# Tabletop bingo ball cage

## Who needs it and why
Families, clubs and care homes call bingo at a table. They need a hand-cranked cage that mixes the numbered balls fairly and hands them to the caller one at a time.

## What it must do
- Hold a full set of 75 balls. We already sell these: solid polystyrene, 15 mm across, 1.9 g each.
- Deliver one ball per turn of the crank, from the full set to the last ball.
- Let the caller mix for as long as wanted without a ball coming out.
- Keep at least the last five balls in view, in order.
- Take balls by the handful through an opening at least 25 mm wide, which stays shut under the full set.
- Need no more than 5 N at the handle with all the balls in.

## Limits
- 240 x 240 mm on the table and 240 mm high, with everything that turns or sticks out.
- At most 500 g without balls.
- A hand resting on the outer end of the handle with 10 N neither bends nor tips it, even when empty.
- Indoor use on a plain table, wiped clean, handled by children and older people.

## Business
- 100,000 a year.
- A cheap product: cost decides between solutions that work.
- We are an ordinary housewares and games factory. We mould, cast, machine, cut and form metal, join, paint and assemble, and buy standard hardware, springs, rubber and turned parts outside.

## Design

**How big a drum, and where the balls go**

The set fixes the drum. Seventy-five 15 mm balls have a solid volume of 0.13 litre and heap up to about 0.22 litre. I want the heap to fill less than a quarter of the drum, so that it tumbles instead of sliding round as a lump. A drum 120 mm across and about 86 mm long inside is 27% full. One of 170 mm, with the 60 mm that I need below it and some 14 mm of moving parts above, comes to 244 mm, which is over the height. I take 140 mm, which is 19% full.

Called balls must queue somewhere. A chute that runs outward is simplest, but the turning parts sweep about 84 mm on one side of the axle and 77 mm on the other. Five balls add 75 mm, which makes 236 mm before there is a stop or anything to catch the ball. So the chute catches the ball beside the drum, turns it round in a curve and runs it back underneath. The straight floor there holds eight balls.

**Getting out exactly one ball**

A plain hole in the drum is cheapest. At two seconds a turn, though, it spends two thirds of a second under the full set, which spans about 120 degrees, and a ball falls its own diameter in 0.055 s. Several would leave, in both directions. A fixed scoop that faces inward lifts one ball, but drops it back inside near the top.

I therefore hang a cup in a window of the drum, on two pivots, like the car of a big wheel. It takes a ball at the bottom and stays upright while it climbs, so its mouth comes to face outward. Near the top its tail meets the end of the middle hoop; from there the cup turns with the drum and tips the ball onto the chute. Cranked the other way, the tail meets the opposite hoop end, the mouth stays inward and the ball spills back. One crank thus both mixes and draws.

The pocket is 19.4 mm across, 1.29 balls, and 14.7 mm deep, so a second ball finds no room. The cup is 22 mm wide in a window 28 mm wide, which leaves 3 mm on each side.

The cup also sets the axle's height. As it falls round near the bottom, its tail reaches 84 mm from the axle. The queued balls' tops pass 87 mm from it, so over 3 mm is left. With the chute's 9.5 degree fall and its support below, that puts the axle 130 mm above the table.

**A cage of few gauges**

The drum is wire: seven hoops at 13 mm pitch, four rings at each end at 13.5 mm pitch, and six U-shaped ribs inside them. The gaps are about 11 mm, well under a ball. The hoops shrink from 69 mm radius in the middle to 65.9 mm at the ends, which favours the middle, where the cup is, as the last balls tumble.

Mild steel S235 suits all the wires, because it bends, welds and coats cheaply. The drum and the light chute wires take about 6.8 m of 2.2 mm wire, 200 g. In 3 mm wire they would weigh 380 g and push the cage past 500 g. The stand has a 4 mm base, a 3.5 mm frame that forms both A-shaped ends and two rails, and a 3 mm bow that holds up the chute's tip.

At this volume a programmed bender makes the stand, chute wires, ribs and pivots from coil. It wants straights, true arcs and inside radii of about one wire diameter or more. Hoops and rings are rolled at one radius each, and the closed ones are butt welded. Crossing wires are resistance welded, so they must touch and leave room for electrodes on both sides.

**Crank and bearings**

The whole set weighs 1.4 N. Even if it all hung at the drum's wall, 63 mm out, it would ask 88 N mm, or 2.3 N on a 38 mm crank.

Axle, arm and handle pin are one 4 mm rod. It runs in 4.6 mm holes in two stamped DC01 washers, welded inside the A-frames; the generous play allows for a welded stand. Two similar washers join the rod to the drum. Ears pinched on the rod inside the bearings leave 1.5 mm of end float. The tail is flattened to 7.5 mm, so the rod can't be pulled out of its far bearing.

The grip is moulded PP and turns on the pin. A bought push-on ring holds it, and a snapped-in PP cap covers the ring.

**The filling door**

A bent-wire lid would need cross wires welded on, and a separate catch. One stamping of 0.76 mm S355 strip gives the ladder, two hinge curls and a sprung latch, so the door is a single piece. It covers an opening 28 mm wide and 76 mm long. It is tumbled, coated by itself and hooked on afterwards.

**Order of assembly**

The base's ends are welded first, then the frame goes on, the bearing washers, and the chute's guard, bow and track. The drum is welded separately and lowered between the A-frames. The crank is threaded through, welded to the hubs, pinched and flattened. Both bearings are masked while the cage is powder coated, and then greased. The door's curls are closed round their hoop. Plastics come last, because of the curing oven: grip, ring and cap, then the acetal cup, which snaps onto its pivots.

**Check against the brief**

- **Size:** met with the door shut, at 205 x 215 x 214 mm with the cup's sweep, the handle and its play, against 240 each way. Missed while filling: the door opens on top, and its tab swings up to 130 + 65 + 87 = 282 mm. Before release it must be hinged along a long side, unless the buyer, still to be asked, exempts filling.
- **Mass:** met, at about 410 g of the 500 allowed: 200 g of 2.2 mm wire, 190 g of heavier wire and 20 g of the rest.
- **Handle force:** met, at 2.3 N plus slight friction, against 5 N.
- **Balls in view:** met, with eight for the five asked. Lively balls may jump out of the chute, so this needs a test with the real ones.
- **Opening:** met in width, at 28 mm against 25. The set's 1.4 N bends the door to only about 40 MPa. The latch's hold is to be tested. I estimate 350 MPa as it snaps over, and 490 MPa if the end hoops stand 0.5 mm too far apart, so I order the strip half-hard, with a yield point above 490 MPa; plain S355, as in the model, has only 355.
- **10 N on the handle:** met. The weakest place is the pinched ear: 10 N x 61 mm on its core's modulus of 3.4 mm³ gives 180 MPa, against 235. A lobe of the base, 52 mm across, would see about 80 MPa if it took all 10 N. Tipping takes more than the 240 N mm that this load makes about the base's edge, since the empty cage resists with some 360 N mm. A base less than about 85 mm to each side would tip.
- **One ball per turn to the last:** missed. I estimate about 95 balls in 100 turns for most of a game, but only one in two or three turns for the last ball. Before release, two slanting guide wires inside the drum must gather the balls into the cup's path; their slant has to be tried down to the last ball, and they add welds.
- **No ball while mixing:** missed with a full drum, where I expect about one turn in four to let a ball out; with 40 balls or fewer, hardly any. The cup swings only 128 degrees between its stops and rests with its mouth toward the heap. I accepted this to avoid a gate, but before release a catch must hold the cup mouth inward while the caller mixes, so that any ball it takes falls back into the drum. Its room beside the swinging cup has to be worked out, and it adds cost.
- **Cost:** not costed. With 41 pieces and 112 welded pairs, the welding above all has to be priced for 100,000 a year.
- **Wiping and small fingers:** the powder coat wipes clean. The crank's arm passes about 4 mm from the A-frame; whether it nips isn't shown, and if it does, it needs a guard.

Two weak spots remain. The ears notch the axle where it bends most, to and fro with each turn; its fatigue life has to be worked out, and the ears pinched less deep if it is short. The grip starts only about 10 mm outside the A-frame, which is close for large knuckles. The wire can hurt them, and a flange 14.5 mm across at the grip's inner end would stand only 1 mm above the grip, so that a finger could slide over it. I make the flange 32 mm across: it stands almost 10 mm above the grip, about half the thickness of a large finger, and holds the finger's side about 13 mm from the wire. Whether that is enough for large knuckles has to be tried on large hands. The model still lacks the guide wires, the catch and, unless filling is exempted, the door hinged along a long side.

design.py (build123d, millimetres) builds the pieces and their assembly, and ends with product, the parts list, where each made piece names the folder of its shop programs. Its other words: bodies: what moves as one, the first standing still; joins: how the copies of a body hold; joints: a tree, each at 0 in the pose drawn; after: joints that move first; holds_by: the pair that keeps a setting, or hand, or load; flexible: thin and springy; rattles: tumbles in a closed room; stops: copies that meet at the end of a range; order: each copy with the way it comes from, and how far; show: about six seconds of the product at work; set: formed after fitting; bends: pressed aside as the other moves; yearly: how many are made in a year; spec: the ratings, loads, sizes and flows of such a product; turn: leaves its place by turning.

FILE: design.py
"""Bingo cage: a wire drum on a crank axle, over a wire stand with a ball chute."""

from math import acos, asin, atan2, cos, hypot, radians, sin, sqrt, tan

from build123d import *


# Wires
base_d, frame_d, bow_d, wire_d = 4, 3.5, 3, 2.2
setdown = 0.29  # wires sink into each other where they are welded; the stand's are drawn just touching
end_chamfer = 0.4  # the bender takes the burr off every free end; the ends are drawn square

# Stand
base_y, bar_y, base_corner = 94, 42, 27
side_x, lobe_x, bar_end_x = 104, -48, 107.5
rail_x, rail_y, frame_y, frame_bend, butt_gap = 54.5, 55, 59, 5.5, 0.1
axle_z, apex_rise = 130, 1.5
washer_d, washer_t = 14, 1.21
bearing_hole, hub_hole = 4.6, 4.2

# Chute
bow_y, bow_toe, bow_leg, bow_lean = 16.5, 4, 44, 81
bow_run, bow_run_angle, bow_rise, bow_rise_angle = 45.5, 26, 59.5, 78
bow_knee, bow_curve, bow_tip_bend = 4, 86, 10
guard_lean, guard_drop, guard_height, guard_length, guard_fall = 75, 19, 24.5, 124, 9
guard_bend, vee_bend = 12, 6.5
track_curve, track_past_tip = 78, 1.5
track_y, track_fall = 6.5, 9.5  # the track is wide and lies low between its side wires, so that it keeps the ball and the queue clears the cup
stop_reach, stop_height, stop_bend = 14, 13, 3

# Drum; its angles run from +x toward +z, and its own z along the axle toward the crank
drum_r, barrel_r, hoop_pitch = 69, 250, 13
ring_r, ring_pitch = 18.5, 13.5
leg_z, rib_bend = 44, 4
long_rib_end, short_rib_end, rib_splay = 3.5, 11, 2
cup_angle, window_half, hoop_overhang = 126.5, 13, 1.1
pivot_end, pivot_kink_z = 40, 24
pivot_r, pivot_jog_z = 64.5, 18.5  # the pivots step in, so that a ball which drops over the rib meets the cup's mouth
pivot_tip_z = 12.5

# Crank and grip
axle_d, crank_r, crank_z, crank_bend, crank_angle = 4, 38, 66.5, 6, 105
end_float, ear_span, ear_core, ear_length, ear_t = 1.5, 6, 2.4, 2.5, 1
spade_z, spade_w, spade_t, spade_neck, spade_length = 61.5, 7.5, 1.8, 1, 3.5
grip_z, grip_d, grip_length, grip_edge = 71, 12.5, 41, 0.6
flange_d, flange_h, knob_d, knob_h, dome_h = 32, 3, 14, 6, 2  # the wide flange keeps fingers off the A-frame
bead_h, bead_w, beads_at = 0.45, 2.4, (5.5, 38.5)
bore_d, bore_length, well_d, bore_draft, grip_float = 4.4, 30, 10, 0.5, 0.5
clip_d, clip_bore, clip_rim, clip_t, clip_h, clip_teeth, clip_slit, pin_past_clip = 9, 3.8, 1, 0.25, 1, 4, 1, 2.5
spigot_h, barb_h, barb_w, hollow_d, hollow_top, post_d = 4, 0.2, 1.5, 7.5, 3.5, 3

# Cup, about its pivots; the tail's weight tilts it, mouth first into the heap
cup_d, rim_h, bowl_drop, cup_tilt = 22, 5, 2, 17  # the bowl is wide enough to fill its window
pocket_d, flare_w, flare_h = 19.4, 0.7, 3  # the thick floor keeps the cup upright, and the wide mouth leads a ball in
boss_w, boss_reach, boss_drop = 5, 16.5, 2.5
seat_d, throat_w, throat_drop, cup_float = wire_d + 0.6, 1.8, 1.5, 1
jaw_w, relief_h = 1.5, 2.2
tail_w, tail_reach, tail_h = 3.5, 18.5, 4  # the tail is short, to pass over the queued balls
head_w, head_length, head_h = 7, 3.5, 5
draft, blend = 1, 0.6

# Door, about its hinge; the whole strip springs as its latch snaps over the end hoop
door_t, door_w, door_side, door_corner = 0.76, 22.5, 3.5, 0.8
rungs, rung_w, first_rung = 5, 2.5, 10.5
curl_r, curl_angle = 1.6, 300
latch_w, latch_r, latch_angle, latch_leg = 7, 1.2, 98, 6.5  # the leg is long, to spring over a catch of 1.1 without setting
latch_preload, curl_shift = 0.2, 0.3  # the hook is drawn into its hoop, and pulls the coated curls up against theirs
tab_r, tab_angle, tab_length, tab_corner = 1.2, 148, 9.5, 2.5  # the tab rises steeply, to clear the fourth ring

# Twelve of the set's 75 balls: for each groove between two hoops, their steps round the drum from the bottom
ball_d, ball_step = 15, 14.4
heap = {2.5: (-1, 0), 1.5: (-1.5, -0.5, 0.5), 0.5: (0, 1), -0.5: (-1.5, -0.5), -1.5: (-1, 0, 1)}


def way(angle):
    """The direction in the XZ plane that rises from +x by this angle."""
    return Vector(cos(radians(angle)), 0, sin(radians(angle)))


def arc_radius(chord, rise):
    return (chord**2 / 4 + rise**2) / (2 * rise)


def hoop_r(n):
    """Radius of the nth hoop from the middle; they lie on the ribs' bow."""
    return drum_r - barrel_r + sqrt(barrel_r**2 - (n * hoop_pitch) ** 2)


X, Y, Z = Vector(1, 0, 0), Vector(0, 1, 0), Vector(0, 0, 1)
upright = (Align.CENTER, Align.CENTER, Align.MIN)
bar_z = 1.5 * base_d
rail_z = bar_z + (base_d + frame_d) / 2
bearing_z = frame_y - frame_d / 2 - washer_t
bow_foot = Vector(rail_x, 0, rail_z) + way(bow_lean - 90) * (frame_d + bow_d) / 2
bow_top = bow_foot + way(bow_lean) * bow_leg
bow_tip = bow_top + way(bow_run_angle) * bow_run + way(bow_rise_angle) * bow_rise
guard_foot = Vector(-rail_x, 0, rail_z) + way(guard_lean + 90) * (frame_d + wire_d) / 2
vee_tip = guard_foot - way(guard_lean) * guard_drop
vee_top = guard_foot + way(guard_lean) * guard_height + Y * (bow_y - (bow_d + wire_d) / 2)
crossing = wire_d - setdown
rib_r = drum_r - crossing
end_z = 3 * hoop_pitch
pivot_slope = atan2(hoop_r(2) - hoop_r(3), hoop_pitch)
pivot_kink_r = hoop_r(3) - crossing / cos(pivot_slope) + (end_z - pivot_kink_z) * tan(pivot_slope)
door_angle = cup_angle - 180
hinge_r = hoop_r(3) + wire_d / 2 - curl_r
hook_x = 2 * end_z - curl_shift + wire_d / 2 - latch_r - latch_preload
door_length = first_rung + (rungs - 1) * hoop_pitch + rung_w / 2
slot_w = door_w - 2 * door_side
slots_at = [first_rung + (n + 0.5) * hoop_pitch for n in range(rungs - 1)]
clip_z = bore_length + grip_float
pin_length = clip_z + clip_h + pin_past_clip
barb_drop = grip_length - beads_at[1]
ear_z = bearing_z - end_float / 2 - ear_length / 2


def bent(start, *corners):
    """A wire's centre line from start, through (corner, bend radius) pairs, to the last point."""
    *corners, end = corners
    points = [Vector(p) for p in (start, *(c for c, _ in corners), end)]
    here = points[0]
    with BuildLine() as line:
        for before, corner, after, (_, radius) in zip(points, points[1:], points[2:], corners):
            into, out = (corner - before).normalized(), (after - corner).normalized()
            back = radius * tan(acos(into.dot(out)) / 2)
            if (corner - into * back - here).length > 1e-4:
                Line(here, corner - into * back)
            here = corner + out * back
            TangentArc(corner - into * back, here, tangent=into)
        Line(here, points[-1])
    return line.wire()


def hairpin(start, *corners):
    """A centre line that comes back along its mirror image in the XZ plane."""
    flip = lambda p: Vector(p.X, -p.Y, p.Z)
    back = [(flip(p), radius) for p, radius in reversed(corners) if p.Y]
    return bent(start, *corners, *back, flip(start))


def arc(radius, angle=360):
    """A hoop's centre line, symmetric about +x."""
    with BuildLine() as line:
        CenterArc((0, 0), radius, -angle / 2, angle)
    return line.wire()


def wire(path, d=wire_d):
    with BuildPart() as part:
        with BuildSketch(Plane(path @ 0, z_dir=path % 0)):
            Circle(d / 2)
        sweep(path=path)
    return part.part


def base_path():
    """Both ends lie on the long side and are welded to it."""
    lobe_r = hypot(base_y - bar_y, base_d) / 2
    return hairpin(
        Vector(bar_end_x, bar_y, bar_z),
        (Vector(lobe_x - lobe_r, bar_y, bar_z), lobe_r),
        (Vector(lobe_x - lobe_r, base_y, base_d / 2), lobe_r),
        (Vector(side_x, base_y, base_d / 2), base_corner),
    )


def frame_path():
    """Two A-frames and two rails in one wire, butt welded in the middle of a rail."""
    height = axle_z + apex_rise - rail_z
    apex = rail_x * tan(atan2(height, rail_x) + asin(frame_bend / hypot(height, rail_x)))
    spread = (frame_y - rail_y) / (axle_z - rail_z)
    return hairpin(
        Vector(rail_x, butt_gap / 2, rail_z),
        (Vector(rail_x, rail_y, rail_z), frame_bend),
        (Vector(0, rail_y + spread * apex, rail_z + apex), frame_bend),
        (Vector(-rail_x, rail_y, rail_z), frame_bend),
    )


def bow_path():
    side = Y * bow_y
    return hairpin(
        bow_foot - way(bow_lean) * bow_toe + side,
        (bow_top + side, bow_knee),
        (bow_top + way(bow_run_angle) * bow_run + side, bow_curve),
        (bow_tip + side, bow_tip_bend),
    )


def guard_path():
    return hairpin(vee_top + way(guard_fall) * guard_length, (vee_top, guard_bend), (vee_tip, vee_bend))


def track_path():
    """It lies in the guard's V and against the back of the bow's tip."""
    arm, run = (vee_top - vee_tip).normalized(), way(track_fall)
    seat = vee_tip + run.cross(arm).normalized() * wire_d
    seat += arm * (track_y - seat.Y) / arm.Y
    top = bow_tip + Vector((bow_d + wire_d) / 2, track_y, track_past_tip)
    stop = seat - run * stop_reach
    return hairpin(
        top,
        (seat + run * (top.X - seat.X) / run.X, track_curve),
        (stop, stop_bend),
        (stop + way(track_fall + 90) * stop_height, track_y),
    )


def rib_path(leg_end):
    """A bowed U in the XZ plane, round the drum's axis z."""
    bow = barrel_r - crossing
    slope = asin((leg_z - rib_bend) / (bow - rib_bend))
    crest = rib_r + bow / cos(slope) - bow
    corner = crest - leg_z * tan(slope)
    return bent(
        (leg_end, 0, leg_z),
        ((corner, 0, leg_z), rib_bend),
        ((crest, 0, 0), bow),
        ((corner, 0, -leg_z), rib_bend),
        (leg_end, 0, -leg_z),
    )


def long_rib_path():
    return rib_path(long_rib_end)


def short_rib_path():
    return rib_path(short_rib_end)


def pivot_path():
    corner = pivot_kink_r - (leg_z - pivot_kink_z) * tan(pivot_slope)
    return bent(
        (pivot_end, 0, leg_z),
        ((corner, 0, leg_z), rib_bend),
        ((pivot_kink_r, 0, pivot_kink_z), rib_bend),
        ((pivot_r, 0, pivot_jog_z), rib_bend),
        (pivot_r, 0, pivot_tip_z),
    )


def hoop_path(n):
    """The three middle hoops stop at cup and door, the next at the door; the end hoops are butt welded."""
    gap = 2 * (window_half - hoop_overhang)
    return arc(hoop_r(n), (180 - gap, 180 - gap, 360 - gap, 360)[n])


def ring_path(n):
    """The nth ring from the hub, butt welded."""
    return arc(ring_r + n * ring_pitch)


def crank_path(tail=spade_neck + spade_length):
    return bent(
        (0, 0, -spade_z - tail),
        ((0, 0, crank_z), crank_bend),
        ((crank_r, 0, crank_z), crank_bend),
        (crank_r, 0, grip_z + pin_length),
    )


def make_base():
    return wire(base_path(), base_d)


def make_frame():
    return wire(frame_path(), frame_d)


def make_chute_bow():
    return wire(bow_path(), bow_d)


def make_chute_guard():
    return wire(guard_path())


def make_chute_track():
    return wire(track_path())


def make_long_rib():
    return wire(long_rib_path())


def make_short_rib():
    return wire(short_rib_path())


def make_cup_pivot():
    return wire(pivot_path())


def make_hoop(n):
    return wire(hoop_path(n))


def make_ring(n):
    return wire(ring_path(n))


def make_washer(hole):
    with BuildPart() as washer:
        with BuildSketch():
            Circle(washer_d / 2)
            Circle(hole / 2, mode=Mode.SUBTRACT)
        extrude(amount=washer_t)
    return washer.part


def make_crank():
    rod = wire(crank_path(tail=0), axle_d)
    with BuildPart() as crank:
        add(rod)
        # Ears, pinched up inside each bearing once the axle is in
        with Locations((0, 0, ear_z), (0, 0, -ear_z)):
            with GridLocations(axle_d + ear_core, 0, 2, 1):
                Box(axle_d, axle_d, ear_length, mode=Mode.SUBTRACT)
            Box(ear_span, ear_t, ear_length)
        # The tail is pressed flat outside the far A-frame, so that no pull draws it out of its bearing
        with BuildSketch(Plane.XY.offset(-spade_z)):
            Circle(axle_d / 2)
        with BuildSketch(Plane.XY.offset(-spade_z - spade_neck)) as spade:
            SlotOverall(spade_w, spade_t)
        loft()
        extrude(spade.sketch, amount=-spade_length)
        fillet(crank.faces().sort_by(Axis.Z)[0].edges(), blend)
    return crank.part


def make_grip_clip():
    # Bought push-on ring for a plain 4 mm shaft, as Seeger ZA 4: its teeth bite the pin
    rim = clip_d / 2 - clip_rim
    with BuildPart() as clip:
        with BuildSketch(Plane.XZ):
            Polygon((clip_d / 2, 0), (clip_d / 2, clip_t), (rim, clip_t), (clip_bore / 2, clip_h), (clip_bore / 2, clip_h - clip_t), (rim, 0), align=None)
        revolve(axis=Axis.Z)
        with PolarLocations(0, clip_teeth):
            Box(rim - clip_t, clip_slit, clip_h, align=(Align.MIN, Align.CENTER, Align.MIN), mode=Mode.SUBTRACT)
    return clip.part


def make_barb(z):
    # Bead in the grip's well, and its groove round the cap's spigot
    radius = arc_radius(barb_w, barb_h)
    with BuildPart() as barb:
        with Locations((0, 0, z)):
            Torus(well_d / 2 - barb_drop * tan(radians(bore_draft)) - barb_h + radius, radius)
    return barb.part


def make_grip_bore():
    # The grip turns on the crank's pin
    with BuildPart() as bore:
        Cone(bore_d / 2 + bore_length * tan(radians(bore_draft)), bore_d / 2, bore_length, align=upright)
    return bore.part


def make_grip_well():
    # Room for the clip and the tube that pushes it on
    barb = make_barb(grip_length - barb_drop)
    with BuildPart() as well:
        with BuildSketch(Plane.XY.offset(grip_length)):
            Circle(well_d / 2)
        extrude(amount=bore_length - grip_length, taper=bore_draft)
        add(barb, mode=Mode.SUBTRACT)
    return well.part


def make_grip():
    hollows, bead_r = [make_grip_bore(), make_grip_well()], arc_radius(bead_w, bead_h)
    with BuildPart() as grip:
        with BuildSketch(Plane.XZ) as section:
            Rectangle(grip_d / 2, grip_length, align=Align.MIN)
            Polygon((0, 0), (flange_d / 2, 0), (flange_d / 2, flange_h), (0, flange_h + flange_d / 2 * tan(radians(draft))), align=None)
            fillet(section.vertices().group_by(Axis.X)[-1], grip_edge)
            with Locations([(grip_d / 2 + bead_h - bead_r, z) for z in beads_at]):
                Circle(bead_r)
        revolve(axis=Axis.Z)
        add(hollows, mode=Mode.SUBTRACT)
    return grip.part


def make_grip_cap():
    barb = make_barb(-barb_drop)
    with BuildPart() as cap:
        with BuildSketch(Plane.XZ) as section:
            with BuildLine():
                wall = PolarLine((knob_d / 2, 0), knob_h - dome_h, 90 + draft, length_mode=LengthMode.VERTICAL)
                Polyline(wall @ 0, (0, 0), (0, knob_h))
                TangentArc((0, knob_h), wall @ 1, tangent=(1, 0))
            make_face()
            fillet(section.vertices().sort_by(Axis.X)[-2:], grip_edge)
        revolve(axis=Axis.Z)
        # Hollow spigot that snaps into the grip's well
        with BuildSketch():
            Circle(well_d / 2)
        extrude(amount=-spigot_h, taper=bore_draft)
        add(barb, mode=Mode.SUBTRACT)
        with BuildSketch(Plane.XY.offset(-spigot_h)):
            Circle(hollow_d / 2)
        extrude(amount=spigot_h + hollow_top, taper=draft, mode=Mode.SUBTRACT)
        # Post that takes a push on the grip to the pin's end
        with BuildSketch(Plane.XY.offset(hollow_top)):
            Circle(post_d / 2)
        extrude(amount=pin_length + grip_float - grip_length - hollow_top, taper=draft)
        fillet(cap.faces().filter_by(Plane.XY).sort_by(Axis.Z)[-1].edges(), blend)
    return cap.part


def bowl(d, drop):
    """A half ball under a drafted wall that rises to the cup's rim."""
    with BuildPart() as part:
        with BuildSketch(Plane.XZ):
            with BuildLine():
                round_end = CenterArc((0, -drop), d / 2, -90, 90 - draft)
                wall = PolarLine(round_end @ 1, rim_h - (round_end @ 1).Y, 90 - draft, length_mode=LengthMode.VERTICAL)
                Polyline(wall @ 1, (0, rim_h), round_end @ 0)
            make_face()
        revolve(axis=Axis.Z)
    return part.part


def make_pocket():
    hollow = bowl(pocket_d, 0)
    with BuildPart() as pocket:
        add(hollow)
        with Locations((0, 0, rim_h - flare_h)):
            Cone(pocket_d / 2, pocket_d / 2 + flare_w, flare_h, align=upright)
    return pocket.part


def make_cup_seat():
    # A keyhole, open below: its two jaws snap over the pivot, and the cup hangs on its moulded bore
    lead_in = [(throat_w / 2, 0), (throat_w / 2, -throat_drop), (seat_d / 2, -boss_drop - blend)]
    with BuildPart() as seat:
        with BuildSketch(Plane.XZ.offset(pivot_tip_z - cup_float)):
            Circle(seat_d / 2)
            Polygon(*reversed(lead_in), *[(-x, z) for x, z in lead_in], align=None)
        extrude(amount=boss_reach - pivot_tip_z + 2 * cup_float)
    return seat.part


def make_cup_relief():
    # A notch under the boss frees its jaws from the bowl, so that they spring open before the pivot bends
    inner, outer = pivot_tip_z - cup_float, boss_reach - jaw_w
    with BuildPart() as relief:
        with BuildSketch(Plane((0, -(inner + outer) / 2, relief_h))):
            Rectangle(2 * boss_w, outer - inner)
        extrude(amount=-relief_h - 2 * boss_drop, taper=-draft)
        fillet(relief.edges().filter_by(Axis.X).group_by(Axis.Z)[-1], blend)
    return relief.part


def make_cup():
    outside, pocket, seat = bowl(cup_d, bowl_drop), make_pocket(), make_cup_seat() + make_cup_relief()
    with BuildPart() as cup:
        add(outside)
        with BuildSketch(Plane.XY.offset(rim_h)):
            Rectangle(boss_w, 2 * boss_reach)
        extrude(amount=-rim_h - boss_drop, taper=draft)
        with BuildSketch(Plane.XY.offset(rim_h)):
            Rectangle(tail_reach - head_length / 2, tail_w, align=(Align.MAX, Align.CENTER))
        extrude(amount=-tail_h, taper=draft)
        flat_edges = cup.faces().filter_by(GeomType.PLANE).edges()
        fillet([e for e in flat_edges if outside.is_inside(e @ 0.5, 1e-3) and (e @ 0.5).Z < rim_h - blend], blend)
        with BuildSketch(Plane((head_length / 2 - tail_reach, 0, rim_h))):
            RectangleRounded(head_length, head_w, blend)
        extrude(amount=-head_h, taper=draft)
        neck = cup.edges().filter_by_position(Axis.X, head_length - tail_reach - blend, head_length - tail_reach + blend)
        fillet([e for e in neck if abs((e @ 0.5).Y) < tail_w / 2 and rim_h - head_h + blend < (e @ 0.5).Z < rim_h - blend], blend)
        add([pocket, seat, seat.rotate(Axis.Z, 180)], mode=Mode.SUBTRACT)
    return cup.part


def door_outline():
    """The flat ladder: the hinge is at x = 0, and the tongue points to +x."""
    left = (Align.MIN, Align.CENTER)
    with BuildSketch() as ladder:
        Rectangle(door_length, door_w, align=left)
        Rectangle(hook_x, latch_w, align=left)
        Rectangle(first_rung - rung_w / 2, slot_w, align=left, mode=Mode.SUBTRACT)
        with Locations([(x, 0) for x in slots_at]):
            Rectangle(hoop_pitch - rung_w, slot_w, mode=Mode.SUBTRACT)
        fillet(ladder.vertices().filter_by_position(Axis.X, rung_w, door_length + rung_w), door_corner)
    return ladder.sketch


def make_door(radius=curl_r, angle=curl_angle):
    """The curls are formed a little wider and open, and closed round the hoop after fitting."""
    ladder, middle, arm_y = door_outline(), curl_r + door_t / 2, (door_w - door_side) / 2
    with BuildLine() as curl:
        turn = JernArc((0, middle), (-1, 0), radius + door_t / 2, angle)
        if angle < curl_angle:
            PolarLine(turn @ 1, middle * radians(curl_angle) - turn.length, direction=turn % 1)
    with BuildLine() as latch:
        hook = JernArc((hook_x, middle), (1, 0), latch_r + door_t / 2, -latch_angle)
        leg = PolarLine(hook @ 1, latch_leg, direction=hook % 1)
        nose = JernArc(leg @ 1, leg % 1, tab_r + door_t / 2, tab_angle)
        tab = PolarLine(nose @ 1, tab_length, direction=nose % 1)
    with BuildPart() as door:
        with BuildSketch(Plane.XY.offset(curl_r)):
            add(ladder)
        extrude(amount=door_t)
        for line, width, y in (curl, door_side, arm_y), (curl, door_side, -arm_y), (latch, latch_w, 0):
            with BuildSketch(Plane.XZ.offset(y)):
                trace(line.line, door_t)
            extrude(amount=width / 2, both=True)
        tip = door.faces().sort_by_distance(Plane.XZ.from_local_coords(tab @ 1))[0]
        fillet(tip.edges().sort_by(SortBy.LENGTH)[:2], tab_corner)
    return door.part


def make_ball():
    # Bought: one-piece numbered balls are sold in sets of 75
    with BuildPart() as ball:
        Sphere(ball_d / 2)
    return ball.part


def on_drum(angle=0, z=0):
    """The drum's frame: z along the axle toward the crank, x outward at this angle."""
    return Pos(0, 0, axle_z) * Rot(90, 0, 0) * Rot(0, 0, angle) * Pos(0, 0, z)


def rib_place(middle, side):
    """A short rib at one side of cup or door; its legs splay away from the opening."""
    return on_drum(middle + side * window_half) * Pos(rib_r, 0, 0) * Rot(0, 0, -side * rib_splay) * Pos(-rib_r, 0, 0)


def ball_place(groove, step):
    """A ball that lies on two neighbouring hoops."""
    a, b = (Vector(hoop_r(n), 0, n * hoop_pitch) for n in (groove - 0.5, groove + 0.5))
    sink = sqrt((ball_d + wire_d) ** 2 - (b - a).length ** 2) / 2
    return on_drum(step * ball_step - 90) * Pos((a + b) / 2 + (b - a).normalized().cross(Y) * sink)


cup_axis = Z * axle_z + way(cup_angle) * pivot_r
cup_place = Pos(cup_axis) * Rot(0, -cup_tilt, 0) * Pos(0, 0, (wire_d - seat_d) / 2)
door_place = Plane(Z * axle_z + way(door_angle) * hinge_r + Y * (end_z - curl_shift), x_dir=-Y, z_dir=way(door_angle)).location
grip_place = on_drum(crank_angle, grip_z) * Pos(crank_r, 0, 0)
ball_places = [ball_place(groove, step) for groove, steps in heap.items() for step in steps]
ends = (Rot(0, 0, 0), Rot(180, 0, 0))
ring_z = leg_z + crossing
ring_names = ("First ring", "Second ring", "Third ring", "Fourth ring")

if __name__ == "__main__":
    bearing, hub = make_washer(bearing_hole), make_washer(hub_hole)
    long_rib, short_rib, pivot, ball = make_long_rib(), make_short_rib(), make_cup_pivot(), make_ball()
    hoops, rings = [make_hoop(n) for n in range(4)], [make_ring(n) for n in range(4)]
    assembly = Compound(children=[
        Location() * make_base(),  # Base-1
        Location() * make_frame(),  # Frame-1
        *[on_drum() * end * Pos(0, 0, bearing_z) * bearing for end in ends],  # Bearing washer
        Location() * make_chute_bow(),  # Chute bow-1
        Location() * make_chute_guard(),  # Chute guard-1
        Location() * make_chute_track(),  # Chute track-1
        *[on_drum() * end * Pos(0, 0, leg_z + wire_d / 2) * hub for end in ends],  # Hub washer
        *[on_drum(cup_angle + a) * long_rib for a in (-90, 90)],  # Long rib
        *[rib_place(middle, side) * short_rib for middle in (cup_angle, door_angle) for side in (-1, 1)],  # Short rib
        *[on_drum(cup_angle) * end * pivot for end in ends],  # Cup pivot
        *[on_drum(cup_angle + a) * hoops[0] for a in (-90, 90)],  # Middle arc
        *[on_drum(cup_angle + a, z) * hoops[1] for z in (hoop_pitch, -hoop_pitch) for a in (-90, 90)],  # Side arc
        *[on_drum(cup_angle) * end * Pos(0, 0, 2 * hoop_pitch) * hoops[2] for end in ends],  # Open hoop
        *[on_drum(-90) * end * Pos(0, 0, end_z) * hoops[3] for end in ends],  # End hoop
        *[on_drum(-90) * end * Pos(0, 0, ring_z) * rings[0] for end in ends],  # First ring
        *[on_drum(-90) * end * Pos(0, 0, ring_z) * rings[1] for end in ends],  # Second ring
        *[on_drum(-90) * end * Pos(0, 0, ring_z) * rings[2] for end in ends],  # Third ring
        *[on_drum(-90) * end * Pos(0, 0, ring_z) * rings[3] for end in ends],  # Fourth ring
        on_drum(crank_angle) * make_crank(),  # Crank-1
        grip_place * make_grip(),  # Grip-1
        grip_place * Pos(0, 0, clip_z) * make_grip_clip(),  # Grip clip-1
        grip_place * Pos(0, 0, grip_length) * make_grip_cap(),  # Grip cap-1
        cup_place * make_cup(),  # Cup-1
        door_place * make_door(),  # Door-1
        *[place * ball for place in ball_places],  # Ball
    ])

def copies(name, count=2):
    return [f"{name}-{n + 1}" for n in range(count)]


def put(names, direction, travel):
    return {"put": names, "from": direction, "travel": travel}


def loaded(name, place):
    lift, beside_axle = Z * ball_d * 1.5, Z * axle_z - X * drum_r / 2
    return {"put": [name], "path": [lift, beside_axle - place - lift, (X + way(cup_angle)) * drum_r / 2, way(cup_angle) * drum_r]}


def cranked(angle, cup, seconds):
    """The hand keeps the grip from turning with the crank."""
    return {"move": {"crank": angle, "grip": -angle, "cup": cup}, "seconds": seconds, "steady": True}


stand_wires = ("Base", "Frame", "Chute bow", "Chute guard", "Chute track")
drum_wires = ("Long rib", "Short rib", "Cup pivot", "Middle arc", "Side arc", "Open hoop", "End hoop", *ring_names)
long_ribs, short_ribs, pivots, hubs = copies("Long rib"), copies("Short rib", 4), copies("Cup pivot"), copies("Hub washer")
ribs, end_rings = long_ribs + short_ribs, [f"{name}-{n}" for name in ring_names for n in (1, 2)]
arcs, round_hoops = copies("Middle arc") + copies("Side arc", 4), copies("Open hoop") + copies("End hoop")
balls = copies("Ball", len(ball_places))
half_ribs = (("Long rib-1", "Short rib-1", "Short rib-4"), ("Long rib-2", "Short rib-2", "Short rib-3"))

# Wires are resistance welded to each other and to the washers; the axle is arc welded to the hubs.
welds = [
    ("Frame-1", "Base-1"),
    *[(name, "Frame-1") for name in ("Bearing washer-1", "Bearing washer-2", "Chute bow-1", "Chute guard-1")],
    ("Chute guard-1", "Chute bow-1"),
    ("Chute track-1", "Chute bow-1"),
    ("Chute track-1", "Chute guard-1"),
    *[(hub, other) for hub in hubs for other in (*long_ribs, "Crank-1")],
    *[(ring, rib) for ring in end_rings + round_hoops for rib in ribs],
    *[(name, rib) for n, name in enumerate(arcs) for rib in half_ribs[n % 2]],
    *[(f"Cup pivot-{n}", f"{name}-{n}") for n in (1, 2) for name in (*ring_names[2:], "Open hoop", "End hoop")],
]
latch = ["Door-1", "End hoop-1"]
snaps = [latch, ("Grip cap-1", "Grip-1"), *[("Cup-1", name) for name in pivots]]
cup_back, cup_over, door_open = -2.5, 126, 200.5
door_up = door_angle + 270
cup_falls, stir = 195, 45
black = "black paint"  # a powder coat

product = {
    "name": "Bingo cage",
    "yearly": 100000,
    "pieces": {
        **{name: {"folder": name.lower().replace(" ", "_"), "material": "mild steel S235", "finish": black} for name in stand_wires + drum_wires},
        "Crank": {"folder": "crank", "material": "mild steel S235", "finish": black, "set": True},
        "Bearing washer": {"folder": "bearing_washer", "material": "steel DC01", "finish": black},
        "Hub washer": {"folder": "hub_washer", "material": "steel DC01", "finish": black},
        "Door": {"folder": "door", "material": "structural steel S355", "finish": black, "set": True, "flexible": True},
        "Grip": {"folder": "grip", "material": "PP", "finish": "black plastic"},
        "Grip clip": {"bought": "push-on retaining clip for a 4 mm shaft, 9 x 0.25", "material": "spring steel", "finish": "blackened steel", "flexible": True},
        "Grip cap": {"folder": "grip_cap", "material": "PP", "finish": "black plastic"},
        "Cup": {"folder": "cup", "material": "acetal (POM)", "finish": "black plastic"},
        "Ball": {"bought": "bingo ball 15 mm, solid, from a numbered set of 75", "material": "PS", "finish": "white plastic", "rattles": True},
    },
    "bodies": {
        "stand": [f"{name}-1" for name in stand_wires] + copies("Bearing washer"),
        "drum": ["Crank-1", "Grip clip-1", *hubs, *ribs, *pivots, *end_rings, *arcs, *round_hoops, *balls],
        "grip": ["Grip-1", "Grip cap-1"],
        "cup": ["Cup-1"],
        "door": ["Door-1"],
    },
    "joins": [[*pair, "weld"] for pair in welds] + [[*pair, "snap"] for pair in snaps] + [["Grip clip-1", "Crank-1", "clamp"]],
    "joints": [
        {"name": "crank", "type": "hinge", "on": "stand", "moves": "drum", "at": Z * axle_z, "axis": Y},
        {"name": "grip", "type": "hinge", "on": "drum", "moves": "grip", "at": grip_place.position, "axis": Y},
        {"name": "cup", "type": "hinge", "on": "drum", "moves": "cup", "at": cup_axis, "axis": Y, "range": [cup_back, cup_over]},
        {"name": "door", "type": "hinge", "on": "drum", "moves": "door", "at": door_place.position, "axis": way(door_angle + 90),
         "range": [0, door_open], "after": {"crank": door_up}, "holds_by": latch},
    ],
    "stops": [
        {"joint": "cup", "at": cup_back, "between": ["Cup-1", "Middle arc-2"]},
        {"joint": "cup", "at": cup_over, "between": ["Cup-1", "Middle arc-1"]},
        {"joint": "door", "at": 0, "between": latch},
        {"joint": "door", "at": door_open, "between": ["Door-1", "Fourth ring-2"]},
    ],
    "bends": [latch],
    "order": [
        put(["Base-1"], Z, 20),
        put(["Frame-1"], Z, 20),
        put(["Bearing washer-1"], Y, 20),
        put(["Bearing washer-2"], -Y, 20),
        put(["Chute guard-1"], Z, 40),
        put(["Chute bow-1"], X, 60),
        {"put": ["Chute track-1"], "path": [way(45) * 12, X * 200]},
        {"group": "drum", "steps": [
            put(["Hub washer-1"], -Y, 20),
            put(long_ribs, Y, 20),
            put(["Hub washer-2"], Y, 20),
            put(end_rings[::2], -Y, 20),
            put(short_ribs, Y, 100),
            put(end_rings[1::2], Y, 20),
            *[{"put": [name], "path": [inward * wire_d, way(cup_angle) * 40]} for name, inward in zip(pivots, (Y, -Y))],
            put(arcs[::2], way(cup_angle - 90), 70),
            put(arcs[1::2], way(cup_angle + 90), 70),
            put(round_hoops[::2], -Y, 30),
            put(round_hoops[1::2], Y, 30),
        ]},
        put(["@drum"], Z, 100),
        put(["Crank-1"], -Y, 130),
        # The cage is coated here. Slit silicone plugs mask both bearings and hold the axle off their washers; then these are greased.
        # The door is coated on its own and hooked on half open; then its curls are closed
        {"put": ["Door-1"], "turn": {"at": door_place.position, "axis": way(door_angle + 90), "angle": 90},
         "path": [way(door_angle) * -3 * curl_r, Y * 30]},
        put(["Grip-1"], -Y, 40),
        put(["Grip clip-1"], -Y, 15),
        put(["Grip cap-1"], -Y, 15),
        *[loaded(name, place.position) for name, place in zip(balls, ball_places)],
        put(["Cup-1"], way(90 + cup_tilt), 30),
    ],
    "spec": {
        "size": [200, 215, 200],
        "work": [{"drive": "crank", "by": "finger", "out": "crank", "travel": 360, "newtons": 60}],
        "loads": [{"on": "Grip-1", "newtons": 10, "way": -Z}, {"on": "Door-1", "newtons": 1.5, "way": way(door_angle)}],
    },
    "show": [
        cranked(-stir, stir, 0.5),
        *[step for turn in (0, 360) for step in (
            cranked(turn - cup_back, cup_back, 0.4),
            cranked(turn + cup_falls, cup_back, 1.2),
            cranked(turn + 360 - cup_over, cup_over, 0.25),
            cranked(turn + 360, 0, 1),
        )],
    ],
}
